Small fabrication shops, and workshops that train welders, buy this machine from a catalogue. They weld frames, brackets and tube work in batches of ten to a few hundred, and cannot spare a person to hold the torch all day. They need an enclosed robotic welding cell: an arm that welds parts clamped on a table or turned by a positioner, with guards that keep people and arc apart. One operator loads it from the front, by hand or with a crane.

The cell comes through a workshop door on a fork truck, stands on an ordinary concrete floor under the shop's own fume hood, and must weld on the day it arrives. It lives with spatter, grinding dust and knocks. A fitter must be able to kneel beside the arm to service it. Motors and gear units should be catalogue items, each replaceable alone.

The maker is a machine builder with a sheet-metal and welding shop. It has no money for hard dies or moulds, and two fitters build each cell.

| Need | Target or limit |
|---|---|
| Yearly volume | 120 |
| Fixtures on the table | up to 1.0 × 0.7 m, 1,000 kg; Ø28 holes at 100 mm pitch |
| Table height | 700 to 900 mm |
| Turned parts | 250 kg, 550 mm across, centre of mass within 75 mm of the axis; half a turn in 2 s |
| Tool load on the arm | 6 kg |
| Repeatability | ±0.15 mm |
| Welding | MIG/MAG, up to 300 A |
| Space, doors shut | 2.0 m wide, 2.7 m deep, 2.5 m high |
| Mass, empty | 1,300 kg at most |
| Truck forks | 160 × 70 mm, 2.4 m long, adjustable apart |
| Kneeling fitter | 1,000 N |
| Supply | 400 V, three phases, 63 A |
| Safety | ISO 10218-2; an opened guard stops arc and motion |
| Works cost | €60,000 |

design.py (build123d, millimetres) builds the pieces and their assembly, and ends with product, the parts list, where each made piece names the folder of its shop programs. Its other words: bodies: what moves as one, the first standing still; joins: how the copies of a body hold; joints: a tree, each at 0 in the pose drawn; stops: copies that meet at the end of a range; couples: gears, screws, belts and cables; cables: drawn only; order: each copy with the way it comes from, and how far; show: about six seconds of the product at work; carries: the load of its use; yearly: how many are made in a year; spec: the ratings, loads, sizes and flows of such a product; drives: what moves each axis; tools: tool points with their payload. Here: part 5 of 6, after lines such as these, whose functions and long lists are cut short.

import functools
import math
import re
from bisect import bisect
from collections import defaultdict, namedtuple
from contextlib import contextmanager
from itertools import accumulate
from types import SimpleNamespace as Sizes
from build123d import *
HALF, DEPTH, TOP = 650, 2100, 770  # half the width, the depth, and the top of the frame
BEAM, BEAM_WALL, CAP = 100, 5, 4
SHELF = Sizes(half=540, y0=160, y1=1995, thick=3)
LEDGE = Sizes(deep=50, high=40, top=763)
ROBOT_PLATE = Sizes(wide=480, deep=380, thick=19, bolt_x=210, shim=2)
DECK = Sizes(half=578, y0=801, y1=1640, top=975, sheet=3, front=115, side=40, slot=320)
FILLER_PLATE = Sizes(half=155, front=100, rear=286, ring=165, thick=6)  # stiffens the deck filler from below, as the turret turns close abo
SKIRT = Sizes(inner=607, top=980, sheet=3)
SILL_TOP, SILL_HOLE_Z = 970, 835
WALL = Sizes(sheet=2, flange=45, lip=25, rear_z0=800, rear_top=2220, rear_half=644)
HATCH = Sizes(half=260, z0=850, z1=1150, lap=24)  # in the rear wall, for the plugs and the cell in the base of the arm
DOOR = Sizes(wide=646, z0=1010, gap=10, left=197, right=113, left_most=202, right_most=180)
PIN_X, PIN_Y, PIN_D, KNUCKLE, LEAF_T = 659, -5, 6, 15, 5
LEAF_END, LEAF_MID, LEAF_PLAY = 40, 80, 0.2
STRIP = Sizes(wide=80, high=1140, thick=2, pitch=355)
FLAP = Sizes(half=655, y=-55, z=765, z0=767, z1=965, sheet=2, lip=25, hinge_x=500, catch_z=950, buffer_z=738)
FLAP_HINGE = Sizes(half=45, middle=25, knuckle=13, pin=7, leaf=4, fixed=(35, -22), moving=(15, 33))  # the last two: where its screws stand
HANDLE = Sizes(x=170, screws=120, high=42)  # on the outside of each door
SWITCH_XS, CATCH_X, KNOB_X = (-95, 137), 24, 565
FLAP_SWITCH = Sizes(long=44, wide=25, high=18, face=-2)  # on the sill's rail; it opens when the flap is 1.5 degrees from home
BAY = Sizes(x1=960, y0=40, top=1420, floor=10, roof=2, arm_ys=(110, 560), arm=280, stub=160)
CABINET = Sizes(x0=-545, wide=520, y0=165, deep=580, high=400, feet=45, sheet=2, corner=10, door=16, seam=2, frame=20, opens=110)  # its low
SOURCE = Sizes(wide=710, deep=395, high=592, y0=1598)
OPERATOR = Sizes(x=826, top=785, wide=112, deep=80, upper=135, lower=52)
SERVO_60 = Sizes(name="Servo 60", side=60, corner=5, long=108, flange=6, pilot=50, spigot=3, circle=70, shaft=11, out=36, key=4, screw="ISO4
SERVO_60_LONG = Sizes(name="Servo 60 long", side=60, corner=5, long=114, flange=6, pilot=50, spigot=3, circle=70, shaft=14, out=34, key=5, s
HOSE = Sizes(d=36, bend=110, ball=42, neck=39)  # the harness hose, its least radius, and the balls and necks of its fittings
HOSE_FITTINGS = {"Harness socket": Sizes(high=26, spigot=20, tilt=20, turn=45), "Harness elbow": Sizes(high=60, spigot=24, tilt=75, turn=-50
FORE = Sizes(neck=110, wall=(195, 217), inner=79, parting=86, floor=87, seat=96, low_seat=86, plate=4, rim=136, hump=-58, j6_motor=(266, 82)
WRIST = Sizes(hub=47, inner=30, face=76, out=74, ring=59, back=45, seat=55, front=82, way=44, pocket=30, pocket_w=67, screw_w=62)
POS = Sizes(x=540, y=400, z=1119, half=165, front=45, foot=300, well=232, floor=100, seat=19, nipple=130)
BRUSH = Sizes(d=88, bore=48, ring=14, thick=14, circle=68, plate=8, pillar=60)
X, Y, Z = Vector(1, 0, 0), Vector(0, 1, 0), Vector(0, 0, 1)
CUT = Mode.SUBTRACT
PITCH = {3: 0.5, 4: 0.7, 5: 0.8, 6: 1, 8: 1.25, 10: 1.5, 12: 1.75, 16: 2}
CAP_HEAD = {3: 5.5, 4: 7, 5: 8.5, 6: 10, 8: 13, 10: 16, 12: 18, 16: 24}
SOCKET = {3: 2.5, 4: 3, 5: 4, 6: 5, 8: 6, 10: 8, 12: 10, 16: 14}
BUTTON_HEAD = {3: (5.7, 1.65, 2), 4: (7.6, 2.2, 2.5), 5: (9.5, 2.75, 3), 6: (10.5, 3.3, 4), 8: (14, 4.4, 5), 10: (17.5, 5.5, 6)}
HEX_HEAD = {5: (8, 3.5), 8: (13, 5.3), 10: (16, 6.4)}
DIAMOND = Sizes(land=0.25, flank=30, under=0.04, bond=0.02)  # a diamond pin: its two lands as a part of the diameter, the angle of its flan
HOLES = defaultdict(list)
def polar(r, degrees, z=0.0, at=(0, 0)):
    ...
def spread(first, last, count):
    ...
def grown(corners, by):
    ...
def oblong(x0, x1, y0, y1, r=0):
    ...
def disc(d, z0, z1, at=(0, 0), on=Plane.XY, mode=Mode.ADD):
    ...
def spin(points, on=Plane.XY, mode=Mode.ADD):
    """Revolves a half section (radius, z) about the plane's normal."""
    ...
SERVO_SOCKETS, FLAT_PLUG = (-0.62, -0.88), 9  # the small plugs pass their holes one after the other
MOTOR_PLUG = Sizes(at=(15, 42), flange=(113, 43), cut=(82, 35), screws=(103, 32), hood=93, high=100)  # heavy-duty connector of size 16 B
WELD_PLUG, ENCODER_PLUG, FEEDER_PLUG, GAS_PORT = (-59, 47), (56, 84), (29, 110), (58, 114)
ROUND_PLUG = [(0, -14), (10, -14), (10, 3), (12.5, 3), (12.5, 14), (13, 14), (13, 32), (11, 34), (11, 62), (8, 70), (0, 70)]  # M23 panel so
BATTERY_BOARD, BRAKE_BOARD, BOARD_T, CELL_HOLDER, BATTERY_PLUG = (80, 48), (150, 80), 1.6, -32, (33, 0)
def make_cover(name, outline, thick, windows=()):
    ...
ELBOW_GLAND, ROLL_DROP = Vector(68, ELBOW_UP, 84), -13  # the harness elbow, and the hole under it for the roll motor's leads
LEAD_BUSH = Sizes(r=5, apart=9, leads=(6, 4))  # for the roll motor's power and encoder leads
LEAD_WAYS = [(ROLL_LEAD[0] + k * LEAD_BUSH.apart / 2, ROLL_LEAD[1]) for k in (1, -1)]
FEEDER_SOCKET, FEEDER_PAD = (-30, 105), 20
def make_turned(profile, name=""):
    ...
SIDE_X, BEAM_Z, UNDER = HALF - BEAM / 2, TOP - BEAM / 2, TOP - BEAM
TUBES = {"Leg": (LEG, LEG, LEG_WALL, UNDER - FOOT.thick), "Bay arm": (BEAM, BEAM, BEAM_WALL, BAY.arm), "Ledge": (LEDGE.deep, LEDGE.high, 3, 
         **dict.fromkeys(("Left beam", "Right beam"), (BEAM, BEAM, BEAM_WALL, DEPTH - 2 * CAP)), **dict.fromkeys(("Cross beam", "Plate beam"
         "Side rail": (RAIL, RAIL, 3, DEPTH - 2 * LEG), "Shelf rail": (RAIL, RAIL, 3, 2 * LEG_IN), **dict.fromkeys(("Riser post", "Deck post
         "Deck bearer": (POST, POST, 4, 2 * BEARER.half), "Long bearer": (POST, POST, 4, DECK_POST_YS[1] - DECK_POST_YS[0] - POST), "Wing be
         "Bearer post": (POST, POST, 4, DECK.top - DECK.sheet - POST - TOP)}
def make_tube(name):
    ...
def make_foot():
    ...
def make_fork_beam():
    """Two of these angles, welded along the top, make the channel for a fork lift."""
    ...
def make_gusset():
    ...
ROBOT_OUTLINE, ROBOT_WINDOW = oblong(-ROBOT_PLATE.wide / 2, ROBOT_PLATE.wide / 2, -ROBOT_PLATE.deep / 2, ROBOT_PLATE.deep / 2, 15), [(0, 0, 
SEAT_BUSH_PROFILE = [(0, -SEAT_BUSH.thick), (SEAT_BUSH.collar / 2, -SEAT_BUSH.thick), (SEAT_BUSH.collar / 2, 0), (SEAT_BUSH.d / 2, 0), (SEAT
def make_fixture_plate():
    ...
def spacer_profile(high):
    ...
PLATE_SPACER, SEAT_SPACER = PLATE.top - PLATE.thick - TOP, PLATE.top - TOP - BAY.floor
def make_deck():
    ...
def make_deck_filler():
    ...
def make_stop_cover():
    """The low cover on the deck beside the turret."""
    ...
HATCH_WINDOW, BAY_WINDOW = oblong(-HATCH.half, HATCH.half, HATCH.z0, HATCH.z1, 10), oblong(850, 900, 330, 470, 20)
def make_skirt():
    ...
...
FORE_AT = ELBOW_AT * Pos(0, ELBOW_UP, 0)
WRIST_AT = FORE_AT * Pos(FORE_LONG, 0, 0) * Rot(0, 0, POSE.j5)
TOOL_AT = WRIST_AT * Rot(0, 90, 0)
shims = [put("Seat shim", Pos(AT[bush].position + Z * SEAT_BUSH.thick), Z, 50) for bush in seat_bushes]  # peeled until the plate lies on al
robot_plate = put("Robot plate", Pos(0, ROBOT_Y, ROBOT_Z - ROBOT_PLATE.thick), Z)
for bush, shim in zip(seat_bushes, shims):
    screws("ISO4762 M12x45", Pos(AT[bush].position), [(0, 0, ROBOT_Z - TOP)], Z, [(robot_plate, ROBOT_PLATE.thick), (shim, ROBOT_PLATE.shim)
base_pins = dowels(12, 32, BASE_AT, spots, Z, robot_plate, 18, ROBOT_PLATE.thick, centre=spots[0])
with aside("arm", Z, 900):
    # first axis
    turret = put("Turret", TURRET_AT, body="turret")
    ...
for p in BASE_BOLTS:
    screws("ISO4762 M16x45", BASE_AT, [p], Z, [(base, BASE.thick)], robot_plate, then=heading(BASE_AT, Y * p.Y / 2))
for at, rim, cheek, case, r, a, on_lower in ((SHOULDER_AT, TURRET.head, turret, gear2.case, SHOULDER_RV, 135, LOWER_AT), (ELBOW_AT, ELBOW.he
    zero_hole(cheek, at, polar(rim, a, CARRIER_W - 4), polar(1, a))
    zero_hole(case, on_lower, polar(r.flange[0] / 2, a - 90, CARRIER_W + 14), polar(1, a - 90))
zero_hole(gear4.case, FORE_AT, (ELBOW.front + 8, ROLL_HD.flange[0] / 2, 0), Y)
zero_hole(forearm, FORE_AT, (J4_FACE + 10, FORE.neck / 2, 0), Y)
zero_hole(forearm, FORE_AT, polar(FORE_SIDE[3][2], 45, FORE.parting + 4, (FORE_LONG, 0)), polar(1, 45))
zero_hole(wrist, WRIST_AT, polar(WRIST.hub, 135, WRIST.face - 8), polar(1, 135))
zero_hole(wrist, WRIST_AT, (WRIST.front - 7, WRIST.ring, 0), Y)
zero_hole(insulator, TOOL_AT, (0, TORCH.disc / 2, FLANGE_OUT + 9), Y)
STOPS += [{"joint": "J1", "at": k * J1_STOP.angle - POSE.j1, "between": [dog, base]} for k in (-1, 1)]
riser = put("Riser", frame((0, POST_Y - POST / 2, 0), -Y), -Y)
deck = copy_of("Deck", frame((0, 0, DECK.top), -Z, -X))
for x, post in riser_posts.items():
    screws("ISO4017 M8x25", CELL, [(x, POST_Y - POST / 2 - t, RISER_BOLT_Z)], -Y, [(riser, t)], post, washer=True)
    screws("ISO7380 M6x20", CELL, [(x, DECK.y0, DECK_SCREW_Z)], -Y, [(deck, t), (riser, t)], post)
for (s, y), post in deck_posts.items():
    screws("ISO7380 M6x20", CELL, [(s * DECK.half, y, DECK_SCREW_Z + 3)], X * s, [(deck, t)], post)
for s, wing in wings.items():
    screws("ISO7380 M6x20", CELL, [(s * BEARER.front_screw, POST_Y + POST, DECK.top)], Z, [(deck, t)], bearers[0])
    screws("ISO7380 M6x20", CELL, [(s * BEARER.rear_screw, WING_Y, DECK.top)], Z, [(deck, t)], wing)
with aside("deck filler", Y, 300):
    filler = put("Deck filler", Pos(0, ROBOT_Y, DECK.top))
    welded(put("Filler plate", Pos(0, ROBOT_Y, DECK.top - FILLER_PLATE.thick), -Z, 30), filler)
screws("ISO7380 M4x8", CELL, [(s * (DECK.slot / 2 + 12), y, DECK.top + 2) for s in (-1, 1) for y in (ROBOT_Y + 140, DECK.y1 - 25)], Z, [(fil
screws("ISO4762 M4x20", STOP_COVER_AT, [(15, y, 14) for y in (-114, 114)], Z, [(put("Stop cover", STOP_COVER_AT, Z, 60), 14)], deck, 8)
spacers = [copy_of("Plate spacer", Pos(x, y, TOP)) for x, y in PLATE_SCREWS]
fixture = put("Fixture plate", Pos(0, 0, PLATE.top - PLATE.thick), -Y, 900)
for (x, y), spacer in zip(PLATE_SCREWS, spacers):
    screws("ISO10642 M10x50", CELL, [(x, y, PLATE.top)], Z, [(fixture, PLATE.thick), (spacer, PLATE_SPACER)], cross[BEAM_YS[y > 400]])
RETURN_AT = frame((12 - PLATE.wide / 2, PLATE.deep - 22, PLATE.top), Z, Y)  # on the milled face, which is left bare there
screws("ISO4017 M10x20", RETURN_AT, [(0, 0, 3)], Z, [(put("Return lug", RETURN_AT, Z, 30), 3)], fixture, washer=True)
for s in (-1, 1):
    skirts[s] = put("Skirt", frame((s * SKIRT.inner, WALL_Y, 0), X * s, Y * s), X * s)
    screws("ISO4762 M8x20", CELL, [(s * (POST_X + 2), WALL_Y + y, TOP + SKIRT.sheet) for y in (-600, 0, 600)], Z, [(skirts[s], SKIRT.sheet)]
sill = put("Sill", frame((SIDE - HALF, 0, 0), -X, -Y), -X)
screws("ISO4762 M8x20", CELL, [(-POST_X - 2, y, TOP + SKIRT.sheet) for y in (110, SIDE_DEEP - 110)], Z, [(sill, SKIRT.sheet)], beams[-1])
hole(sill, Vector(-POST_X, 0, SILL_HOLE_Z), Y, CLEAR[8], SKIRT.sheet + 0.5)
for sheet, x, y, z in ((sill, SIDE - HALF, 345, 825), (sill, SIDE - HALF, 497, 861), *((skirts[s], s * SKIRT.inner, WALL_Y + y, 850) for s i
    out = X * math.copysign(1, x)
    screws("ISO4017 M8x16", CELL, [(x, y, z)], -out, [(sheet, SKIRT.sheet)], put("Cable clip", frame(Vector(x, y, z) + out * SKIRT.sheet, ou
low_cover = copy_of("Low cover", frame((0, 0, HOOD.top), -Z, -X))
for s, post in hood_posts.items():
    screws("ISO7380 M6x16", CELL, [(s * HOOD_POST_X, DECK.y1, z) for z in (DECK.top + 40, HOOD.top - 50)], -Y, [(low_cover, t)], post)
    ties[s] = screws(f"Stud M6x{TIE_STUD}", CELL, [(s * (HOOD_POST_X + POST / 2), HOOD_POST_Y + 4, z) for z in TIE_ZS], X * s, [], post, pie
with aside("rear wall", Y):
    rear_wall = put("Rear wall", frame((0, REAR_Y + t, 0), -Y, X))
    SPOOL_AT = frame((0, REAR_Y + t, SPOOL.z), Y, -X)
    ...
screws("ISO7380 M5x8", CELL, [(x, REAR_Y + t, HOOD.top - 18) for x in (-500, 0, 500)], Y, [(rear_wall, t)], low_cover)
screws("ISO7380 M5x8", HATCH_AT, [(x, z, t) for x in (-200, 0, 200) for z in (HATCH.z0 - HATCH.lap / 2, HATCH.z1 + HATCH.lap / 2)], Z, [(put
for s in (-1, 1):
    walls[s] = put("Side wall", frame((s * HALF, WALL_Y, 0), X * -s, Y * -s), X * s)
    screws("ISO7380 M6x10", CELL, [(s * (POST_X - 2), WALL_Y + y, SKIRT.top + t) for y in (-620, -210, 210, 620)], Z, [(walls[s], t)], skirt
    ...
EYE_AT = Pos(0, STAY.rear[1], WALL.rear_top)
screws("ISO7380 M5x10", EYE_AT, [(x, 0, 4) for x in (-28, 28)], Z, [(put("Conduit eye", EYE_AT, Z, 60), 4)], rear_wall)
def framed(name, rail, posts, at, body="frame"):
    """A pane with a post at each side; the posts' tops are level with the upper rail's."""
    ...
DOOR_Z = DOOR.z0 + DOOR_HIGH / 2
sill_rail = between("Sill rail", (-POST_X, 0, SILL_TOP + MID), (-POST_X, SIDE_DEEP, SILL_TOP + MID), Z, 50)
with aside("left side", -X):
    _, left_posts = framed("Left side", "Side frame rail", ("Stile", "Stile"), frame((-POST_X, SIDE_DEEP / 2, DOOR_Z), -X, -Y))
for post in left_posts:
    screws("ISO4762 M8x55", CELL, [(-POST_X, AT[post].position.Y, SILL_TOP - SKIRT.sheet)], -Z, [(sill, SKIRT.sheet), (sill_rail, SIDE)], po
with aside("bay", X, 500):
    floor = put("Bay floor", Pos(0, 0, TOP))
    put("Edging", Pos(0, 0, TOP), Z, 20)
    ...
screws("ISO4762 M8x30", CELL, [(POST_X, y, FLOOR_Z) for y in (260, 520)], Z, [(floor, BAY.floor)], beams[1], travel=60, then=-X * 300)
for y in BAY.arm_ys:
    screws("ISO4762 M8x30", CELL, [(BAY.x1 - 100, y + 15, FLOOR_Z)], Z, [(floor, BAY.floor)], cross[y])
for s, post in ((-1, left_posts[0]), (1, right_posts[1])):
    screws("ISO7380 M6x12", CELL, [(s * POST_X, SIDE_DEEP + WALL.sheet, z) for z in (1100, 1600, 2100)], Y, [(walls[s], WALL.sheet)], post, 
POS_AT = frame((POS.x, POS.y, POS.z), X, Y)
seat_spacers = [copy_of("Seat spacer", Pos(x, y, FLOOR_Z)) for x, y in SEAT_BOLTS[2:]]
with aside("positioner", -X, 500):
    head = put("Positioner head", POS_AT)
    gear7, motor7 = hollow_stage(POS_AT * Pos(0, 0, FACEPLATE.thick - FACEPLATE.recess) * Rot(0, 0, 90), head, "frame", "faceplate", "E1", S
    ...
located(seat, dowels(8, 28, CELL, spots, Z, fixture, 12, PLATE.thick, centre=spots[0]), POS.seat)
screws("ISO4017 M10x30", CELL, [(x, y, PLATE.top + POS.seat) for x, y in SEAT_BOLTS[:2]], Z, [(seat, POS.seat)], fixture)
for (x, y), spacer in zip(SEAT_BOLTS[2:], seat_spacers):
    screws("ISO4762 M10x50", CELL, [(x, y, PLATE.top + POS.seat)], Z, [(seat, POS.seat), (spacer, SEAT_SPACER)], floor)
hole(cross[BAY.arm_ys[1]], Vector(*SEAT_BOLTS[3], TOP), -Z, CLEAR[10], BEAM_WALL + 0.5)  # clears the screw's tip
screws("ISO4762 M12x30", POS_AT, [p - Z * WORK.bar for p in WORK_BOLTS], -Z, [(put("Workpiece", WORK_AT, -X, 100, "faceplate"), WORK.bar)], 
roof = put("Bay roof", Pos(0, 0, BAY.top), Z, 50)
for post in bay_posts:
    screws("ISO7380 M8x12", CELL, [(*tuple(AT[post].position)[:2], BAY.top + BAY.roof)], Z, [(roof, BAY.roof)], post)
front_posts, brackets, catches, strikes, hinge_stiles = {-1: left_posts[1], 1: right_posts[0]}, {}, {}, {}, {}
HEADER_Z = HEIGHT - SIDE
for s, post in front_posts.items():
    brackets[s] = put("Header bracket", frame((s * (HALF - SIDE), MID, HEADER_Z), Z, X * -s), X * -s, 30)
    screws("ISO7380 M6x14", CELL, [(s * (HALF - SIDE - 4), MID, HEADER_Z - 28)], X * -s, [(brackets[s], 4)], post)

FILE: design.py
header = between("Header", (SIDE - HALF, MID, HEADER_Z + MID), (HALF - SIDE, MID, HEADER_Z + MID), Z, 60)
for s, post in front_posts.items():
    screws("Knob M6x15", CELL, [(s * KNOB_X, MID, HEADER_Z - 4)], -Z, [(brackets[s], 4)], header, piece="Star knob")
    catches[s] = put("Ball catch", Pos(s * CATCH_X, MID, HEADER_Z), -Z, 30)
    screws("ISO4762 M6x20", CELL, [(s * CATCH_X, MID, HEADER_Z - 10)], -Z, [(catches[s], 10)], header, 8)

    name, opened = ("left door", DOOR.left) if s < 0 else ("right door", DOOR.right)
    pin_at = Pos(s * PIN_X, PIN_Y, DOOR_Z)
    swung = pin_at * Rot(0, 0, s * opened) * pin_at.inverse()  # the door is laid out shut, and swung open by this
    for piece, z, spots in (("End leaf", -1, (0,)), ("Middle leaf", 0, (-20, 20)), ("End leaf", 1, (0,))):
        z = DOOR_Z + z * (DOOR_HIGH - LEAF_END) / 2
        leaf = put(piece, frame((s * PIN_X, PIN_Y, z), Z * -s, X * -s), -Y, 30)
        screws("ISO10642 M6x16", CELL, [(s * POST_X, PIN_Y, z + k) for k in spots], -Y, [(leaf, LEAF_T)], post)
        if piece == "Middle leaf":
            middle = leaf
    inside = heading(swung, Y)
    with aside(name, heading(swung, X * -s) - inside * 0.3, 200):
        door_rails, stiles = framed("Door", "Door rail", ("Stile", "Stile"), swung * frame((s * (HALF - DOOR.wide / 2), -DOOR.gap - MID, DOOR_Z), -Y, X), name)
        free, hinge_stiles[s] = stiles[::s]
        for k in (-1, 1):
            z = DOOR_Z + k * (LEAF_MID / 2 + LEAF_PLAY + LEAVES["Door leaf"] / 2)
            leaf = put("Door leaf", swung * frame((s * PIN_X, PIN_Y, z), Z * s, X * -s), inside, 30, name)
            screws("ISO10642 M6x16", swung, [(s * POST_X, PIN_Y, z + j * (LEAVES["Door leaf"] / 2 - 20)) for j in (-1, 1)], Y, [(leaf, LEAF_T)], hinge_stiles[s])
        for piece, x, z, into in (("Door strike", s * CATCH_X, HEADER_Z - 24, free), ("Door magnet", SWITCH_XS[s > 0], DOOR.z0 + MID, door_rails[0])):
            fitting = put(piece, swung * frame((x, -DOOR.gap, z), Y, -X), inside, 30, name)
            screws("ISO10642 M6x16", swung, [(x, 5 - DOOR.gap, z)], Y, [(fitting, 5)], into)
            strikes.setdefault(s, fitting)
        HANDLE_AT = swung * frame((s * HANDLE.x, -DOOR.gap - SIDE, DOOR.z0 + MID), -Y, X)
        screws("ISO4762 M6x20", HANDLE_AT, [(k * HANDLE.screws / 2, 0, 10) for k in (-1, 1)], Z, [(put("Door handle", HANDLE_AT, -inside, 30, name), 10)], door_rails[0], HANDLE.high - 10)
        if s < 0:
            STRIP_AT = swung * frame((-CATCH_X, -DOOR.gap, DOOR.z0), Y, -X)
            screws("ISO7380 M6x12", STRIP_AT, [(0, 35 + k * STRIP.pitch, STRIP.thick) for k in range(4)], Z, [(put("Overlap strip", STRIP_AT, inside, 30, name), STRIP.thick)], free)
    put("Hinge pin", pin_at, Z, DOOR_HIGH + 10)
    tapped(middle, point(pin_at, X * s * KNUCKLE / 2), X * -s, 4, 5.2)
    put("Set screw M4x5", pin_at * frame(X * s * (PIN_D / 2 + 5), X * s), X * s, 10)
    hinge(name, "frame", pin_at, Z * s, range=[-opened, (DOOR.left_most if s < 0 else DOOR.right_most) - opened], holds_by="hand")
    STOPS.append({"joint": name, "at": -opened, "between": [strikes[s], catches[s]]})

FLAP_PIN = Pos(0, FLAP.y, FLAP.z)
DROPPED = FLAP_PIN * Rot(180, 0, 0) * FLAP_PIN.inverse()  # the flap is laid out raised, and dropped by this
FLAP_RAIL_Y, FLAP_RAIL_Z = -DOOR.gap - MID, FLAP.z1 + MID
hinges = [Pos(x, FLAP.y, FLAP.z) for x in (-FLAP.hinge_x, FLAP.hinge_x)]
buffers, flap_strikes = [], {}
for s, into in ((-1, sill), (1, front_posts[1])):
    flap_strikes[s] = put("Magnet strike", frame((s * POST_X, 0, FLAP.catch_z), -Y), -Y, 15)
    screws("ISO10642 M6x12", CELL, [(s * POST_X, -4, FLAP.catch_z)], -Y, [(flap_strikes[s], 4)], into)
flap_leaves = [(copy_of("Ledge leaf", at), copy_of("Flap leaf", DROPPED * at, "flap")) for at in hinges]
for at, leaves in zip(hinges, flap_leaves):
    step(leaves, -Y, 30)
    screws("ISO10642 M6x20", at, [(k * FLAP_HINGE.fixed[0], -LEDGE.deep - FLAP.y - FLAP_HINGE.leaf, FLAP_HINGE.fixed[1]) for k in (-1, 1)], -Y, [(leaves[0], FLAP_HINGE.leaf)], ledge)
with aside("flap", -Y, 200):
    flap = put("Flap", DROPPED * frame((0, -LEDGE.deep, 0), Y, -X), body="flap")
    flap_ends = [welded(put("Flap end", DROPPED * frame((s * FLAP.half, -LEDGE.deep, (FLAP.z0 + FLAP.z1) / 2), X * -s, Y), X * s, 50, "flap"), flap) for s in (-1, 1)]
    magnets = screws("Stud M4x5", DROPPED, [(s * (POST_X + 7), -DOOR.gap, FLAP.catch_z) for s in (-1, 1)], Y, [], flap, piece="Pot magnet")
    FLAP_PORT = DROPPED * frame((-FLAP.half, -33, FLAP.z0 + 35), X)
    hole(flap_ends[0], FLAP_PORT.position, X, 16, FLAP.sheet + 0.5)
    put("Lead grommet", FLAP_PORT, -X, 10, "flap")
    flap_rail = between("Flap rail", (-FLAP.half, FLAP_RAIL_Y, FLAP_RAIL_Z), (FLAP.half, FLAP_RAIL_Y, FLAP_RAIL_Z), Z, 50, DROPPED, "flap")
    screws("ISO7380 M6x12", DROPPED, [(x, FLAP_RAIL_Y, FLAP.z1 - FLAP.sheet) for x in (-570, -190, 190, 570)], -Z, [(flap, FLAP.sheet)], flap_rail, travel=60, then=-Y * 100)
    for x in SWITCH_XS:
        switch = put("Door switch", DROPPED * frame((x, -DOOR.gap, FLAP_RAIL_Z), Y, -X), -Y, 30, "flap")
        screws("ISO10642 M6x16", DROPPED, [(x, 5 - DOOR.gap, FLAP_RAIL_Z)], Y, [(switch, 5)], flap_rail)
    MAGNET_AT = DROPPED * frame((SIDE - HALF + FLAP_SWITCH.high / 2, -DOOR.gap, FLAP_RAIL_Z), Y, -X)
    screws("ISO10642 M6x16", MAGNET_AT, [(0, 0, 5)], Z, [(put("Door magnet", MAGNET_AT, -Y, 30, "flap"), 5)], flap_rail)
FLAP_SWITCH_AT = frame((SIDE - HALF, FLAP_SWITCH.face + FLAP_SWITCH.long / 2, SILL_TOP + MID), X, Y)
screws("ISO4762 M6x20", FLAP_SWITCH_AT, [(0, 0, 10)], Z, [(put("Flap switch", FLAP_SWITCH_AT, X, 30), 10)], sill_rail, FLAP_SWITCH.high - 10)
for at, (_, leaf) in zip(hinges, flap_leaves):
    screws("ISO7380 M5x6", DROPPED * at, [(k * FLAP_HINGE.moving[0], -LEDGE.deep - FLAP.y + FLAP.sheet, FLAP_HINGE.moving[1]) for k in (-1, 1)], Y, [(flap, FLAP.sheet)], leaf)
for s in (-1, 1):
    join(put("Tube plug", frame((s * HALF, -LEDGE.deep / 2, LEDGE_Z), X * s), X * s, 20), ledge, "press")
    buffers.append(put("Buffer", frame((s * (FLAP.hinge_x - 70), -LEDGE.deep, FLAP.buffer_z), Y), -Z, 30))
    join(buffers[-1], ledge, "glue")
LEDGE_PORT = frame((-535, -LEDGE.deep / 2, LEDGE.top - LEDGE.high), -Z)
hole(ledge, LEDGE_PORT.position, Z, 10.5, 11, tap=12, thread=8, pitch=1.5)
put("Cable gland", LEDGE_PORT, -Z, 15)
hinge("flap", "frame", FLAP_PIN, -X, range=[0, 180], holds_by=list(flap_leaves[0]))  # its hinges brake 16 Nm against the 13 of its weight, and run free when it is raised
STOPS += [{"joint": "flap", "at": 0, "between": [flap, buffers[0]]}, {"joint": "flap", "at": 180, "between": [magnets[0], flap_strikes[-1]]}]

BOX_AT = frame((OPERATOR.x, BAY.y0, OPERATOR.top), -Y, X)
FRONT_AT = BOX_AT * Pos(0, 0, OPERATOR.deep)
operator_box = copy_of("Operator box", BOX_AT)
step([operator_box, copy_of("Start box", BOX_AT), copy_of("Stop collar", FRONT_AT * Pos(0, -34, 0)), copy_of("Stop mushroom", FRONT_AT * Pos(0, -34, 10)),
      copy_of("Servo button", FRONT_AT * Pos(-22, -108, 1.5)), copy_of("Key switch", FRONT_AT * Pos(26, -108, 1.5)), copy_of("Start button", FRONT_AT * Pos(-22, -160, 0)), copy_of("Hold button", FRONT_AT * Pos(26, -160, 0))], -Y, 100)
screws("ISO7380 M6x14", BOX_AT, [(x, FLOOR_Z + MID - OPERATOR.top, 3) for x in (-35, 35)], Z, [(operator_box, 3)], ends[0][0][0])

MAIN_SWITCH, HOLDER_AT = (frame((-HALF, y, BEAM_Z), -X, -Y) for y in (SWITCH_BOX.y, PENDANT.y))
screws("ISO4762 M8x20", MAIN_SWITCH, [(k * SWITCH_BOX.lugs / 2, 0, 4) for k in (-1, 1)], Z, [(put("Main switch", MAIN_SWITCH, -X, 50), 4)], beams[-1])
pendant_holder = put("Pendant holder", HOLDER_AT, -X, 50)
screws("ISO10642 M6x20", HOLDER_AT, [(x, 0, PENDANT.wall) for x in (-60, 60)], Z, [(pendant_holder, PENDANT.wall)], beams[-1])
HOOK_AT = frame((-HALF, HOOK.y, BEAM_Z), -X, -Y)
screws("ISO10642 M6x20", HOOK_AT, [(k * HOOK.screws / 2, 0, PENDANT.wall) for k in (-1, 1)], Z, [(put("Cable hook", HOOK_AT, -X, 50), PENDANT.wall)], beams[-1])
PENDANT_AT = HOLDER_AT * Pos(0, -PENDANT.drop, PENDANT.wall + 1)
pendant = copy_of("Pendant", PENDANT_AT)
step([pendant, copy_of("Pendant stop", PENDANT_AT * Pos(55, PENDANT.high - 30, PENDANT.deep))], Z, PENDANT.pocket + 50)
join(pendant, pendant_holder, "rests")
ORDER[FRAME_DONE:FRAME_DONE] = RIVET_STEPS


def with_kits(steps):
    """Each profile or sheet takes its nuts and connector screws aside, before it is put."""
    out = []
    for one in steps:
        if "steps" in one:
            one = {**one, "steps": with_kits(one["steps"])}
        elif KITS.get(one["put"][0]):
            kit = [{"put": [copy], "from": listed(way), "travel": travel} for _, copy, way, travel in sorted(KITS[one["put"][0]], key=lambda k: k[0])]
            out.append({"group": one["put"][0] + " kit", "steps": [{"put": one["put"]}, *kit]})
            one = {**one, "put": ["@" + one["put"][0] + " kit"]}
        out.append(one)
    return out


# ================================================================ cables
# Supply rails:
#   400 V, three phases, 63 A: mains cable > main switch, which isolates the whole cell > a 16 A breaker for the controller and a 32 A breaker for the power source.
#   400 V, 16 A: breaker in the cabinet > the two contactors in series > transformer; the breaker also feeds the power supply.
#   200 V, three phases, 4 kVA: transformer > servo amplifier.
#   24 V 10 A: power supply > processor unit, pendant and fan; and through the fourth pole of both contactors > brake board (4 A, 6.3 A fuse).
#   3.6 V: the battery board in the base, and a cell in the positioner's terminal box, keep the absolute encoders counting while the cell is off.
#   400 V, 32 A: power source > welding current, 350 A at 32 V, and its feed drive, 24 V 5 A.
# Earth: mains cable > the earth bar > one wire each to the cabinet, its mounting plate and door, the transformer, the amplifier, the power supply and the frame > the positioner;
#   the arm has a core in the motor cable, and the power source one in its mains cable.
# Motors J1 to J6 (J1, J2: 6 A, 18 A peak; J3: 4 A, 12 A peak; J4: 2.4 A, 8 A peak; J5, J6: 1.6 A, 5 A peak) hang on the servo amplifier's channels 1 to 6, and
#   their brakes (24 V, 0.3 to 0.9 A) on the brake board's outputs 1 to 6: motor cable > base plug > harness > each motor's plug.
#   The base plug's 40 poles of 16 A: two for each phase of J1 and J2 (12), one for each of J3 to J6 (12), two for each brake (12), four spare.
#   The brake board reports each coil's voltage to the processor, which thus finds a shorted switch or wire before it lets the arm move.
# Their encoders report to the amplifier, and the shock sensor through it to the processor: encoder cable > encoder plug (12 poles for data, 2 for supply, 2 for the sensor) > harness > the second plug of each of the six motors.
# Positioner motor (4 A, 12 A peak), brake and encoder: channel 7 and brake output 7, by the positioner cable and the terminal box.
# Wire feeder (24 V, 3.3 A), its tachometer and its gas valve: the power source's feed drive > feeder cable > feeder plug (7 poles) > harness > the feeder's socket.
#   The processor sets current and wire speed by the control lead.
# Both emergency stops, the two door switches, the flap switch on the fixed frame and the pendant's enabling switch, two channels each: the processor's safety inputs. Opening one drops both contactors, whose mirror contacts
#   it reads back. Each contactor alone cuts the motors' power and the brakes' 24 V, and by the safe stop lead one channel of the power source, which ends arc, wire feed and gas.
#   With the key on teach, the enabling switch takes the place of the door and flap switches, at 250 mm/s and without arc.
# Welding current (70 mm2): power source > weld plug > harness > feeder > torch cable > contact tip > work > fixture plate, or faceplate, shaft, ring and brush (2 x 35 mm2) > power source.
# Gas: hose from the building > coupling in the base > harness > valve in the feeder > torch cable > nozzle.
# The harness hose is drawn as one cable, without the leads, the welding cable and the gas hose that lie in it
RUBBER, GREY, ORANGE, EARTH, GAS = "black rubber", "grey plastic", "#e8603c plastic", "#b8c02a plastic", "black plastic"


def run(body, at, *points):
    """Points of a cable's way in the frame at; three more numbers give its direction there."""
    return [(body, point(at, p[:3]), heading(at, p[3:]) if p[3:] else None) for p in map(tuple, points)]


def lying(*points):
    return run("frame", CELL, *points)


def backward(way):
    return [(body, at, along and -along) for body, at, along in way[::-1]]


def cable(d, finish, *ways):
    way = sum(ways, [])
    legs = [(b[1] - a[1]).normalized() for a, b in zip(way, way[1:])]
    means = [a + b for a, b in zip(legs[:1] + legs, legs + legs[-1:])]
    means = [Vector(a.X, a.Y, 0) if SHELF_TOP < at.Z < SHELF_TOP + 40 else a for a, (_, at, _) in zip(means, way)]  # level where it lies on the shelf
    CABLES.append({"d": d, "finish": finish, "through": [[body, listed(at), listed((along or mean).normalized())] for (body, at, along), mean in zip(way, means)]})


def bent(r, *ways):
    """The way whose inner points are corners, each rounded by an arc of radius r."""
    way = sum(ways, [])
    out = [(*way[0][:2], (way[1][1] - way[0][1]).normalized())]
    for (_, a, _), (body, b, _), (_, c, _) in zip(way, way[1:], way[2:]):
        u, v = (b - a).normalized(), (c - b).normalized()
        turn = math.radians(u.get_angle(v))
        if turn > 0.01:
            start, inward = b - u * r * math.tan(turn / 2), (v - u * u.dot(v)).normalized()
            out += [(body, start + (u * math.sin(t) + inward * (1 - math.cos(t))) * r, u * math.cos(t) + inward * math.sin(t)) for t in spread(0, turn, 2 + int(turn * max(r / 25, 2)))]
    return out + [(*way[-1][:2], (way[-1][1] - way[-2][1]).normalized())]


def lead(d, finish, *ways):
    """A cable that turns each corner on a radius of three diameters."""
    cable(d, finish, bent(3 * d, *ways))


def ahead(way, by):
    """The way, with a corner so far beyond its end."""
    body, at, along = way[-1]
    return way + [(body, at + along * by, along)]


def beside(way, offset):
    """The way of a cable that keeps its place in a bundle."""
    out = []
    for (body, at, along), (_, _, before) in zip(way, way[:1] + way):
        offset -= (along + before) * offset.dot(along) / (1 + along.dot(before))
        out.append((body, at + offset, along))
    return out


def in_cabinet(*points):
    return run("frame", CAB, *points)


def terminal(k, aside_by, out, row=0):
    """From a terminal of one of the controller's units, straight out to the first corner."""
    name, at = MODULE_SPOTS[k]
    _, deep, high, _ = MODULES[name]
    return ahead(run("frame", at, (aside_by, 10 + 10 * row - deep / 2, high, 0, 0, 1)), out)


def out_of_cabinet(start, name, y):
    """From a terminal to a corner at y, and out through its insert in the cable entry."""
    x, _, z = point(CAB.inverse() * ENTRY_AT, ENTRY_WAYS[name])
    return bent(3 * ENTRY_CABLES[name], start, in_cabinet((x, y, z), (x, CABINET.deep + 40, z)))


def into_motor(motor, k):
    """The end of the power lead (0) or of the encoder lead (1)."""
    s, body = motor.size, BODY_OF[motor.case]
    x, z = (s.side + FLAT_PLUG) / 2, SERVO_SOCKETS[k] * s.long
    if s.side != SERVO_60.side:
        return run(body, motor.at, (s.side / 2 + 12, 0, z, -1, 0, 0))
    if k and s is SERVO_60_LONG:  # the cap leaves no room behind this plug
        return run(body, motor.at, (x, -FLAT_PLUG / 2, z, 0, 1, 0))
    return run(body, motor.at, (x, 0, z - FLAT_PLUG, 0, 0, 1) if k else (x, 0, z + FLAT_PLUG, 0, 0, -1))


def from_socket(turn, rise, radii=(4, HOSE.ball / 2)):
    """Out of the ball of the harness socket, in which the leads branch off."""
    way = polar(math.cos(math.radians(rise)), turn, math.sin(math.radians(rise)))
    return run("turret", SOCKET_AT * Pos(0, 0, HOSE_FITTINGS["Harness socket"].high), *((*way * r, *way) for r in radii))


def from_elbow(y, z):
    """Out of the back of the harness elbow."""
    return run("elbow", GLAND_AT, (-math.sqrt(HOSE.neck ** 2 / 4 - y ** 2), y, z, -1, 0, 0))


def pole(k, up=0):
    return run("frame", SOURCE_AT, (SOURCE.wide / 2 + 20, SOURCE_POLES[k], 120 + up, 1, 0, 0))


# controller
AMPLIFIER, PROCESSOR, SUPPLY, FIRST_CONTACTOR, SECOND_CONTACTOR, BREAKER, TRANSFORMER = range(7)


def switch_gland(k):
    return run("frame", MAIN_SWITCH, (SWITCH_BOX.glands[k], -SWITCH_BOX.high / 2 - SWITCH_BOX.gland, SWITCH_BOX.deep / 2, 0, -1, 0))


def into_lug(at, body="frame", by=15):
    return backward(ahead(run(body, at, (0, 0, 0, 1, 0, 0)), by))


def earth_way(k, out):
    return ahead(run("frame", EARTH_BAR_AT, (EARTH_WAYS[k], 0, EARTH_BAR.side + 4, 0, 0, 1)), out)


cable(22, RUBBER, switch_gland(1), lying((-700, 1480, 300), (-690, 1640, 40), (-670, 1850, 11, 0, 1, 0), (-670, 2230, 11, 0, 1, 0)))
cable(16, RUBBER, out_of_cabinet(terminal(BREAKER, -14, 320), "mains", 480), lying((-490, 1000, 300), (-590, 1250, 350), (-690, 1380, 470)), backward(switch_gland(2)))
cable(16, RUBBER, switch_gland(0), lying((-660, 1520, 400), (-530, 1545, 250)), run("frame", MAINS_CLAMP, (-12, 23, 11, 1, 0, 0), (12, 23, 11, 1, 0, 0)), lying((-485, 1800, SHELF_TOP + 14)),
      run("frame", SOURCE_AT, (-SOURCE.wide / 2, 100, 60, 1, 0, 0)))
COIL_TOP, COIL_FOOT = HOOK.saddle + 4, HOOK.coil[0] / 2
COIL_DROP = HOOK.coil[1] - COIL_TOP - COIL_FOOT
COIL_LEAN = math.degrees(math.asin((COIL_FOOT - COIL_TOP) / COIL_DROP))
COIL_TURN = [(r, a, y) for r, y, first, last in ((COIL_FOOT, -COIL_DROP, 245, 180 - COIL_LEAN), (COIL_TOP, 0, 180 - COIL_LEAN, COIL_LEAN), (COIL_FOOT, -COIL_DROP, COIL_LEAN, -90)) for a in spread(first, last, 4)]
coil = [(*polar(r, a, 10 + 9 * k / len(COIL_TURN), (0, y)), *polar(1, a - 90)) for k, (r, a, y) in enumerate(COIL_TURN * HOOK.turns)]
cable(8, RUBBER, out_of_cabinet(terminal(PROCESSOR, 35, 90), "pendant", 460), lying((-430, 840, 380), (-520, 825, 385), (-600, 815, 372), (-650, 865, 364)), run("frame", HOOK_AT, *coil),
      lying((-700, 1020, 395)), run("frame", PENDANT_AT, (0, -35, PENDANT.deep / 2, 0, 1, 0)))
lead(4, EARTH, earth_way(0, 30), in_cabinet((81, 275, 46), (81, 285, 4.5)), into_lug(CABINET_EARTH)[1:])
lead(4, EARTH, earth_way(1, 110), in_cabinet((45, 230, 120)), run("cabinet door", CAB, (30, 170, 130)), into_lug(DOOR_EARTH, "cabinet door", 30))
lead(4, EARTH, earth_way(2, 16), in_cabinet((104, 140, 20), (330, 140, 20), (495, 71, 30)), into_lug(PANEL_EARTH))
lead(4, EARTH, earth_way(3, 300), backward(terminal(BREAKER, -29, 150, 1)))
cable(6, EARTH, out_of_cabinet(earth_way(4, 22) + in_cabinet((82, 370, 38)), "earth", 470), lying((-450, 815, 275), (-300, 850, 225), (-30, 740, SHELF_TOP + 3), (70, 410, SHELF_TOP + 3, 0, -1, 0), (45, 372, SHELF_TOP + 4, -1, 0, 0)), into_lug(FRAME_EARTH)[1:])
for k, up, end in ((5, 45, terminal(SUPPLY, -23, 25)), (6, 200, terminal(TRANSFORMER, -70, 34)), (7, 30, terminal(AMPLIFIER, 20, 60))):
    lead(4, EARTH, earth_way(k, up), backward(end))
lead(10, GREY, terminal(TRANSFORMER, 50, 45), in_cabinet((280, 130, 227)), backward(terminal(AMPLIFIER, 130, 95)))
for d, a, b in ((9, terminal(BREAKER, 16, 35), terminal(FIRST_CONTACTOR, -12, 45)), (9, terminal(FIRST_CONTACTOR, 12, 35), terminal(SECOND_CONTACTOR, -12, 35)), (9, terminal(SECOND_CONTACTOR, 12, 200), terminal(TRANSFORMER, 0, 110)),
                (8, terminal(BREAKER, 1, 70), terminal(SUPPLY, -10, 40)), (6, terminal(SUPPLY, 4, 95), terminal(PROCESSOR, 20, 75, 1)), (6, terminal(PROCESSOR, 35, 54, 1), terminal(AMPLIFIER, -135, 64, 1)),
                (4, terminal(PROCESSOR, -35, 46, 1), terminal(FIRST_CONTACTOR, 0, 106)), (4, terminal(PROCESSOR, -22, 54, 1), terminal(SECOND_CONTACTOR, 0, 114)),
                (5, terminal(SUPPLY, -20, 25, 1), terminal(FIRST_CONTACTOR, 0, 65, 1)), (5, terminal(FIRST_CONTACTOR, 12, 20, 1), terminal(SECOND_CONTACTOR, -12, 20, 1))):
    lead(d, GREY, a, backward(b))
BRAKE_PLUGS = {"supply": (-62, 0), "control": (0, -30), "brakes": (10, 30), "check": (68, 0)}
for d, start, spot, out in ((5, terminal(SECOND_CONTACTOR, 12, 20, 1), "supply", 80), (5, terminal(PROCESSOR, -8, 95, 1), "check", 215), (6, terminal(PROCESSOR, 6, 85, 1), "control", 205), (8, terminal(AMPLIFIER, 50, 45), "brakes", 140)):
    lead(d, GREY, start, backward(ahead(run("frame", BRAKE_BOARD_AT, (*BRAKE_PLUGS[spot], 19 + BOARD_T, 0, 0, 1)), out)))
lead(4, GREY, terminal(SUPPLY, 18, 105, 1), in_cabinet((270, 60, 345)), backward(ahead(run("frame", FAN, (0, 60, 19, 0, 1, 0)), 45)))

# to the arm, and through the first axis
for name, start, (x, y), high, side in (("motors", terminal(AMPLIFIER, -40, 260), MOTOR_PLUG.at, MOTOR_PLUG.high + 3, 25), ("encoders", terminal(AMPLIFIER, -70, 150, 1), ENCODER_PLUG, ROUND_PLUG[-1][1], 0)):
    d = ENTRY_CABLES[name]
    cable(d, RUBBER, out_of_cabinet(start, name, 420), lying((-400 - side, 1000, 235), (-400 - side, 1400, SHELF_TOP + d), (-400 - side, 1660, 330), (-400 - side, 1740, 650), (-330 - side, 1800 - side, 850), (-120 - x, 1820 - side, 810 + y)),
          run("frame", PLUG_AT, (x, y, high, 0, 0, -1)))
cable(16, RUBBER, pole(0), lying((460, 1715, 400), (440, 1740, 680), (340, 1790, 850), (150, 1790, 855)), run("frame", PLUG_AT, (*WELD_PLUG, 68, 0, 0, -1)))
cable(7, RUBBER, run("frame", SOURCE_AT, (SOURCE.wide / 2 + 20, *FEED_SOCKET, 1, 0, 0)), lying((420, 1690, 690), (420, 1740, 770), (320, 1810, 890), (60, 1800, 905)), run("frame", PLUG_AT, (*FEEDER_PLUG, ROUND_PLUG[-1][1], 0, 0, -1)))
BUNDLE = ahead(bent(57, run("frame", BASE_AT, (-100, 0, 31), (0, 0, 31)), run("turret", TURRET_AT, (0, 0, 320), (-25, -124, 320)), from_socket(184, 28, [19])), 12)
for d, finish, spot, inside, (v, up) in ((16, RUBBER, MOTOR_PLUG.at, -12, (-8.3, -3.5)), (12, RUBBER, ENCODER_PLUG, -14, (0, 10)), (16, RUBBER, WELD_PLUG, -19, (8.3, -3.5)), (7, RUBBER, FEEDER_PLUG, -14, (10.5, 8.6)), (6, GAS, GAS_PORT, -12, (-10.5, 8.6))):
    cable(d, finish, run("frame", PLUG_AT, (*spot, inside, 0, 0, -1), *[(0.4 * spot[0] - 1.5 * v, 56, -88)] * (spot[1] > 60)), beside(BUNDLE, heading(BASE_AT, (0, v, up))))
cable(6, GAS, run("frame", GAS_AT, (0, 0, 18, 0, 0, 1)), lying((-200, 1830, 915), (-370, 1880, 860), (-410, 1900, 500), (-400, 2120, 200), (-400, 2230, 3, 0, 1, 0)))
cable(4, GREY, run("frame", BATTERY_BOARD_AT, (*BATTERY_PLUG, 10 + BOARD_T, 0, 0, 1)), run("frame", PLUG_AT, (-20, 90, -50), (35, 82, -45)), run("frame", PLUG_AT, (ENCODER_PLUG[0] - 6, ENCODER_PLUG[1], -14, 0, 0, 1)))
for k, d in enumerate((9, 6)):
    cable(d, RUBBER, from_socket(118, 38 + 8 * k), run("turret", TURRET_AT, (30 + 10 * k, -88, 320), (5 + 5 * k, -60, 362 + 12 * k), (-10, 20, 370 + 20 * k), (-40, 115, 370 + 40 * k), (-90, 120, 365 + 45 * k)), into_motor(motor1, k))
    cable(d, RUBBER, from_socket(92, 40 + 8 * k), run("turret", TURRET_AT, (52 + 10 * k, -88, 320), (28 + 10 * k, -78, 390 + 15 * k), (15 - 5 * k, 10 + 45 * k, 445 + 12 * k)), into_motor(motor2, k))

# along the lower arm; the hose loops round the hubs of the second and the third axis, and is long enough for the poses in which it runs straight across them
socket_mouth, elbow_mouth = (run(body, at, (0, 0, 0, 0, 0, 1)) for body, at in zip(("turret", "elbow"), hose_ends))
cable(HOSE.d, RUBBER, bent(HOSE.bend, ahead(socket_mouth, 35), run("lower arm", LOWER_AT, (-72, -35, 173), (123, -9, 168), (190, 0, 132), (395, 0, 132), (465, 25, 172)),
                           run("elbow", LOWER_AT, (675, -11, 170)), backward(ahead(elbow_mouth, 13))))
for k, d in enumerate((8, 6)):
    cable(d, RUBBER, from_elbow(-12, 14 + 12 * k), run("elbow", ELBOW_AT, (0, 135, 92), (-75 - 10 * k, 75, 78), (-120 - 10 * k, 15, 5), (-110, 0, -45 - 43 * k)), into_motor(motor3, k))
for k, (d, (x, y), side, corners) in enumerate(zip(LEAD_BUSH.leads, LEAD_WAYS, (-2.5, 3), ([(57, 42, 25), (57, 32, -28), (57, -30, -62)], [(57, 48, 29), (57, 42, -36)]))):  # round the fourth axis's shaft to its motor
    end = backward(ahead(backward(into_motor(motor4, k)), (34, 13)[k]))
    lead(d, RUBBER, run("elbow", GLAND_AT, (ROLL_DROP, side, 0), (ROLL_DROP, side, -32 + 4 * k)), run("elbow", FORE_AT, *corners), run("elbow", MOUNT_AT, (x, y, -17 + 3 * k), (x, y, 18)), end)
cable(16, RUBBER, from_elbow(6, 34), run("elbow", FORE_AT, (-20, 10, 105)), run("elbow", FEEDER_AT, (42, 10, 70, -1, 0, 0)))
cable(7, RUBBER, from_elbow(-15, 36), run("elbow", FORE_AT, (-30, -26, 126), (-85, -30, 105)), run("elbow", FEEDER_AT, (60, *FEEDER_SOCKET, -1, 0, 0)))
cable(6, GAS, from_elbow(-7, 35), run("elbow", FORE_AT, (-10, -10, 108)), run("elbow", FEEDER_AT, (42, -12, 45, -1, 0, 0)))

# through the fourth and sixth axes; the leads of the wrist motors lie in a loop between them, so that a motor is lifted out and then unplugged
for motor, up in ((motor5, -3.5), (motor6, 3.5)):
    x, side = FORE.lead_way[0] - up, math.copysign(1, up)
    lead(6, RUBBER, ahead(from_elbow(up, 14), 28), run("elbow", FORE_AT, (21, up, 12.5)),
         run("forearm", FORE_AT, (FORE.wall[1] + 12, up, 12.5), (275, 19 + up, -3), (x, 22 + up, FORE.lead_way[1]), (x, 64, FORE.lead_way[1]), (x, 79 + 27 * side, -8 * side), (x, 79 + 27 * side, 70 + 4 * side)),
         backward(ahead(backward(into_motor(motor, 0)), 40)))
for motor, side, (y, w), loop in ((motor5, 1, (-13, 5.5), [(313, 106, -43), (356, 102, -45), (356, 52, -45), (322, 52, -40)]), (motor6, -1, (-10, 9), [(307, 108, -43), (248, 108, -43), (248, 58, -40), (290, 58, -34)])):  # encoders
    x, level = FORE.lead_way[0] + 2.6 * side, FORE.lead_way[1] - 5.6
    lead(4, RUBBER, ahead(from_elbow(-8.5, 22 + 2.5 * side), 30 + 3 * side), run("elbow", FORE_AT, (22, y, w)), run("forearm", FORE_AT, (FORE.wall[1] + 8, y, w), (245, y + 2, w + 14), (274, 11 - 2 * side, 5 + 4 * side), (x - 1, 14 - 2 * side, level - 1), (x, 60, level), *loop),
         backward(ahead(backward(into_motor(motor, 1)), 16)))
cable(22, RUBBER, run("elbow", FEEDER_AT, (0, 0, -16, 0, 0, -1)), run("elbow", FORE_AT, (70, 0, -4, 1, 0, 0)), run("forearm", FORE_AT, (FORE.wall[1], 0, -4, 1, 0, 0), (430, -8, -52, 1, 0, 0), (610, 8, -12)),
      run("wrist", WRIST_AT, (WRIST.back, 0, 0, 1, 0, 0)), run("flange", TOOL_AT, (0, 0, 118, 0, 0, 1)))
cable(46, "#1c1c1e plastic", run("forearm", FORE_AT, (330, -4, -31, 1, 0, -0.35), (430, -8, -52, 1, 0, 0), (560, 4, -28, 1, 0.1, 0.33)))
cable(4, RUBBER, from_elbow(10, 12), run("elbow", FORE_AT, (27, 10, 92), (21, 10, 70), (21, 10, 34, 0, 0, -1), (45, 10, 9, 1, 0, 0)),
      run("forearm", FORE_AT, (FORE.wall[1], 10, 9, 1, 0, 0), (278, 24, -1), (FORE.lead_way[0], 42, FORE.lead_way[1] + 5.3, 0, 1, 0), (318, 62, -30), (345, 88, -34), (*FORE.gland, FORE.hump + 12, 0, 0, -1), (*FORE.gland, FORE.hump - 22, 0, 0, -1),
          (400, 50, -92), (470, 22, -62), (560, 34, -45), (610, 14, -26)), run("wrist", WRIST_AT, (WRIST.back - 12, 0, -14)),
      run("wrist", TOOL_AT, *(polar(14, 90 * k, WRIST.back + 13 * k) for k in range(1, 4))), run("flange", TOOL_AT, polar(14, 0, 102), (14, 0, 118, 0, 0, 1)))  # one loose turn round the torch cable takes up J6

# wire, welding return and earth
cable(16, RUBBER, run("frame", SPOOL_AT, (SPOOL_OUTLET[0], 0, SPOOL_OUTLET[1], 0, 1, 0), (SPOOL_OUTLET[0], 140, SPOOL_OUTLET[1], 0, 1, 0)), lying((70, 2190, 2130)), run("frame", EYE_AT, (0, 20, 24, 0, -1, 0), (0, -20, 24, 0, -1, 0)),
      lying((-40, 1975, 2130), (-110, 1940, 1850), (-205, 1930, 1520), (-135, 1930, 1345), (90, 1930, 1335), (175, 1930, 1480), (110, 1915, 1740)), run("elbow", FEEDER_AT, (0, 0, 175, 0, 0, -1)))

for name, start, x, z in (("source", terminal(PROCESSOR, 5, 90), -280, 215), ("safe stop", terminal(SECOND_CONTACTOR, 0, 310, 1), -240, 300)):
    cable(6, GREY, out_of_cabinet(start, name, 490), lying((x - 100, 1000, z), (x - 20, 1400, SHELF_TOP + 3)), run("frame", SOURCE_AT, (x, -SOURCE.deep / 2, 60, 0, 1, 0)))
cable(16, ORANGE, run("frame", RETURN_AT, (38, 0, 8.5, 1, 0, 0)), lying((-590, 870, 822, 0, 1, 0), (-555, 965, 815), (-470, 1040, 700), (-300, 1100, 300), (200, 1300, SHELF_TOP + 8), (450, 1600, 240), (450, 1760, 305)), backward(pole(1)))
BAY_WAY = Vector(875, POS.y, TOP)
for k in (-1, 1):
    cable(12, RUBBER, run("frame", POS_AT, (k * BRUSH.d / 2, 0, RING_Z + BRUSH.ring + BRUSH.thick / 2, k, 0, 0), (k * 100, -70, 215), (k * 95, -250, 280)), lying((*(BAY_WAY + Y * 50 * k), 0, 0, -1), (700, 500 + 30 * k, 420),
          (480, 900 + 30 * k, 225), (490 + 8 * k, 1500, 225), (470 + 8 * k, 1840, 300)), backward(pole(2, 7 * k)))
cable(6, EARTH, run("frame", EARTH_AT, (38, 0, 4.5, 1, 0, 0)), lying((720, 205, 832), (795, 222, 826), (850, 238, 806), (880, 330, 798), (*(BAY_WAY - Y * 35 + X * 15), 0, 0, -1), (700, 400, 400), (420, 260, 225), (150, 200, SHELF_TOP + 3), (-5, 330, SHELF_TOP + 3)),
      into_lug(POSITIONER_EARTH)[1:])

# positioner, operator box, door switches and flap switch
cable(14, RUBBER, out_of_cabinet(terminal(AMPLIFIER, -100, 150), "positioner", 440), lying((-250, 860, 230), (20, 760, SHELF_TOP + 7), (130, 380, SHELF_TOP + 7), (330, 280, SHELF_TOP + 9), (560, 330, 300), (800, 400, 505), (*(BAY_WAY - X * 10), 0, 0, 1), (842, 335, 812), (835, 235, 818), (770, 218, 842), (700, 218, 850)),
      run("frame", POS_AT, (2 - POS.half - 17, -220, 120, 0, 1, 0)))
for k, d in enumerate((8, 6)):
    cable(d, RUBBER, run("frame", POS_AT, (-POS.half - 15, -40 - 14 * k, 148, 0, 0, 1)), run("frame", HOOD_PORT, (8 * k - 4, 0, 0, 0, 0, 1)), run("frame", POS_AT, (-80, -140, 235 + 20 * k), (-35, -205, 248 + 40 * k)), into_motor(motor7, k))
cable(8, RUBBER, out_of_cabinet(terminal(PROCESSOR, 20, 90), "operator", 475), lying((-250, 880, 250), (50, 780, SHELF_TOP + 4), (165, 400, SHELF_TOP + 4), (262, 298, SHELF_TOP + 24), (350, 200, SHELF_TOP + 4), (600, 180, 300), (690, 170, 470), (740, 190, 630), (810, 110, 605), (826, 45, 555)),
      run("frame", BOX_AT, (0, -OPERATOR.upper - OPERATOR.lower - 14, OPERATOR.deep / 2, 0, 1, 0)))
SLEEVE_Z = FLAP.z1 - 26
SLEEVE = run("flap", DROPPED, (SWITCH_XS[1] - 70, -28, SLEEVE_Z, -1, 0, 0), (-200, -28, SLEEVE_Z - 8, -1, 0, 0), (-400, -28, SLEEVE_Z), (-590, -28, SLEEVE_Z, -1, 0, 0), (-630, -28, SLEEVE_Z - 45, 0, 0, -1), (-630, -30, FLAP.z0 + 60, 0, 0, -1))
for x, joins_at in zip(SWITCH_XS, (1, 0)):
    cable(4, "white plastic", run("flap", DROPPED, (x, -DOOR.gap, FLAP_RAIL_Z - 12, 0, 0, -1), (x, -4, SLEEVE_Z + 5), (x - 25, -20, SLEEVE_Z - 28 * (not joins_at))), SLEEVE[joins_at:])
cable(20, ORANGE, SLEEVE)
cable(5, RUBBER, SLEEVE[-1:], run("flap", FLAP_PORT, (0, 0, 5, 0, 0, -1), (0, 0, -12, 0, 0, -1)), lying((-HALF - 38, -52, LEDGE_Z + 5), (-HALF - 6, -25, LEDGE_Z, 1, 0, 0), (-565, -25, LEDGE_Z + 8, 1, 0, 0)), run("frame", LEDGE_PORT, (0, 0, -8, 0, 0, 1), (0, 0, 22, 0, 0, 1)),
      lying((-540, 20, 600), (-548, 120, 330), (-480, 170, 215), (-250, 175, SHELF_TOP + 3), (-60, 200, SHELF_TOP + 3), (-120, 800, SHELF_TOP + 3), (-330, 880, 260)),
      backward(out_of_cabinet(terminal(PROCESSOR, -10, 90), "doors", 505)))
CABINET_TOP, flap_entry = CAB.position.Z + CABINET.high, out_of_cabinet(terminal(PROCESSOR, -25, 90), "flap", 520)
cable(5, RUBBER, flap_entry[:-1], bent(15, ahead(flap_entry[-1:], 20), lying((-370, 800, CABINET_TOP + 3), (-535, 180, CABINET_TOP + 3), (-535, 130, TOP + 5), (3.5 - SKIRT.inner, 130, TOP + 5), (3.5 - SKIRT.inner, 130, SILL_TOP - 60)),
                                       backward(ahead(run("frame", FLAP_SWITCH_AT, (FLAP_SWITCH.long / 2, 0, FLAP_SWITCH.high / 2, 1, 0, 0)), 25))))

# ================================================================ the pieces
def make_screw(standard, d, long):
    r, tip = d / 2, min(0.12 * d, 0.6)
    shank = [(0, -long), (r - tip, -long), (r, tip - long)]
    with BuildPart() as p:
        if standard == "ISO4017":
            flats, top = HEX_HEAD[d]
            spin([*shank, (r, 0), (0, 0)])
            with BuildSketch():
                RegularPolygon(flats / 2, 6, major_radius=False)
            extrude(amount=top)
        else:
            if standard == "ISO4762":
                head, top, key = CAP_HEAD[d] / 2, d, SOCKET[d]
                spin([*shank, (r, 0), (head, 0), (head, 0.9 * d), (head - 0.1 * d, d), (0, d)])
            elif standard == "ISO7380":
                head, top, key = BUTTON_HEAD[d]
                spin([*shank, (r, 0), (head / 2, 0), (head / 2, 0.15 * top), (0.44 * head, 0.45 * top), (0.33 * head, 0.78 * top), (0.22 * head, top), (0, top)])
            else:
                top, key = 0, BUTTON_HEAD[d][2]
                spin([*shank, (r, -0.62 * d), (1.12 * d, 0), (0, 0)])
            with BuildSketch(Plane.XY.offset(top)):
                RegularPolygon(key / 2, 6, major_radius=False)
            extrude(amount=-0.45 * d, mode=CUT)
    return p.part


def make_set_screw(d, long):
    with BuildPart() as p:
        spin([(0, -long), (0.3 * d, -long), (d / 2, 0.2 * d - long), (d / 2, 0), (0, 0)])
        with BuildSketch():
            RegularPolygon(d / 4, 6, major_radius=False)
        extrude(amount=-d / 2, mode=CUT)
    return p.part


def make_dowel(d, long):
    with BuildPart() as p:
        disc(d, 0, long)
        chamfer(p.edges().filter_by(GeomType.CIRCLE), 0.1 * d)
    return p.part


def make_diamond_pin(d, long, shank, play=0):
    """A round shank, and a head that bears on two lands toward +y and -y."""
    r, seat, lead, slope = (d - DIAMOND.under) / 2, (d - play) / 2, 0.1 * d, math.tan(math.radians(DIAMOND.flank))
    wide = DIAMOND.land * d / 2 + r * slope
    with BuildPart() as p:
        spin([(0, shank), (r, shank), (r, long - lead), (r - lead, long), (0, long)])
        with BuildSketch():
            Polygon((wide, 0), (0, wide / slope), (-wide, 0), (0, -wide / slope), align=None)
        extrude(amount=long, mode=Mode.INTERSECT)
        spin([(0, 0), (seat - lead, 0), (seat, lead), (seat, shank), (0, shank)])
    return p.part


PIECES, MAKERS = {}, {}
DARK, BLUE, CREAM, BLACK, SILVER = "#34373a paint", "#1c6ea4 paint", "#e9e4c8 paint", "#17181a paint", "aluminium"
STEEL, SHEET, ALLOY, EXTRUDED, CAST = "mild steel S235", "steel DC01", "aluminium 5052-H32", "aluminium 6063-T6", "aluminium A356"


def made(name, material, finish, maker, *sizes, **more):
    MAKERS[name] = functools.partial(maker, *sizes)
    PIECES[name] = {"folder": name.lower().replace(" ", "_"), "material": material, "finish": finish, **more}


def cut_plate(name, material, finish, outline, thick, *windows, **more):
    made(name, material, finish, make_cover, name, outline, thick, windows, **more)


def bought(name, sold_as, finish, grams, maker, *sizes, threads=(), **more):
    MAKERS[name] = functools.partial(maker, *sizes)
    threads = [*threads, *({"male": False, "d": h.tap, "pitch": PITCH[h.tap], "from": listed(h.at), "to": listed(h.at + h.way * h.thread)} for h in HOLES[name] if h.tap)]
    PIECES[name] = {"bought": sold_as, "finish": finish, **({"grams": grams} if grams else {}), **({"threads": threads} if threads else {}), **more}


def standard_part(name, sold_as, maker, *sizes):
    MAKERS[name] = functools.partial(maker, *sizes)
    PIECES[name] = {"bought": sold_as}


def stud(long, d=6, pitch=0):
    return [{"male": True, "d": d, "pitch": pitch or PITCH[d], "from": [0, 0, 0], "to": [0, 0, -long]}]


def nut_thread(d, pitch, high):
    return [{"male": False, "d": d, "pitch": pitch, "from": [0, 0, 0], "to": [0, 0, high]}]


def copies(name):
    shape = MAKERS[name]()
    return [at * shape for at in PLACES[name]]


# table and walls
for name in TUBES:
    made(name, STEEL, DARK, make_tube, name)
made("Foot", STEEL, DARK, make_foot)
made("Fork beam", STEEL, DARK, make_fork_beam)
made("Gusset", STEEL, DARK, make_gusset)
cut_plate("Beam cap", STEEL, DARK, oblong(-BEAM / 2 + 2, BEAM / 2 - 2, -BEAM / 2 + 2, BEAM / 2 - 2, 6), CAP, [(0, 0, 3)])
cut_plate("Shelf", STEEL, DARK, oblong(-SHELF.half, SHELF.half, SHELF.y0, SHELF.y1, 6), SHELF.thick)
cut_plate("Robot plate", STEEL, DARK, ROBOT_OUTLINE, ROBOT_PLATE.thick, ROBOT_WINDOW)
made("Seat bush", STEEL, DARK, make_turned, SEAT_BUSH_PROFILE, "Seat bush")
bought("Seat shim", f"laminated steel shim 13 x 36 x {ROBOT_PLATE.shim}, peelable by 0.05", "steel", 0, make_turned, [(6.5, 0), (18, 0), (18, ROBOT_PLATE.shim), (6.5, ROBOT_PLATE.shim)], material="steel")
made("Fixture plate", "structural steel S355", "blackened steel", make_fixture_plate)
made("Plate spacer", "free-cutting steel 11SMnPb30", "blackened steel", make_turned, spacer_profile(PLATE_SPACER))
made("Seat spacer", "free-cutting steel 11SMnPb30", "blackened steel", make_turned, spacer_profile(SEAT_SPACER))
cut_plate("Riser", SHEET, DARK, oblong(-DECK.half + 3, DECK.half - 3, TOP + 3, DECK.top - 10, 3), DECK.sheet)
made("Deck", STEEL, DARK, make_deck)
made("Deck filler", SHEET, DARK, make_deck_filler)
cut_plate("Filler plate", STEEL, DARK, oblong(-FILLER_PLATE.half, FILLER_PLATE.half, FILLER_PLATE.front, FILLER_PLATE.rear, 4), FILLER_PLATE.thick, [(0, 0, FILLER_PLATE.ring)])
made("Stop cover", "ASA", "#e9e4c8 plastic", make_stop_cover)
made("Skirt", SHEET, DARK, make_skirt)
made("Sill", SHEET, DARK, make_sill)
made("Side wall", SHEET, BLUE, make_side_wall)
made("Rear wall", SHEET, BLUE, make_rear_wall)
cut_plate("Hatch", SHEET, BLUE, grown(HATCH_WINDOW, HATCH.lap), WALL.sheet)
made("Low cover", SHEET, BLUE, make_low_cover)
made("Stay", STEEL, BLUE, make_stay)
bought("Conduit eye", "wire conduit holder 18 mm", "#e0b81e plastic", 40, make_conduit_eye, material="PA6")
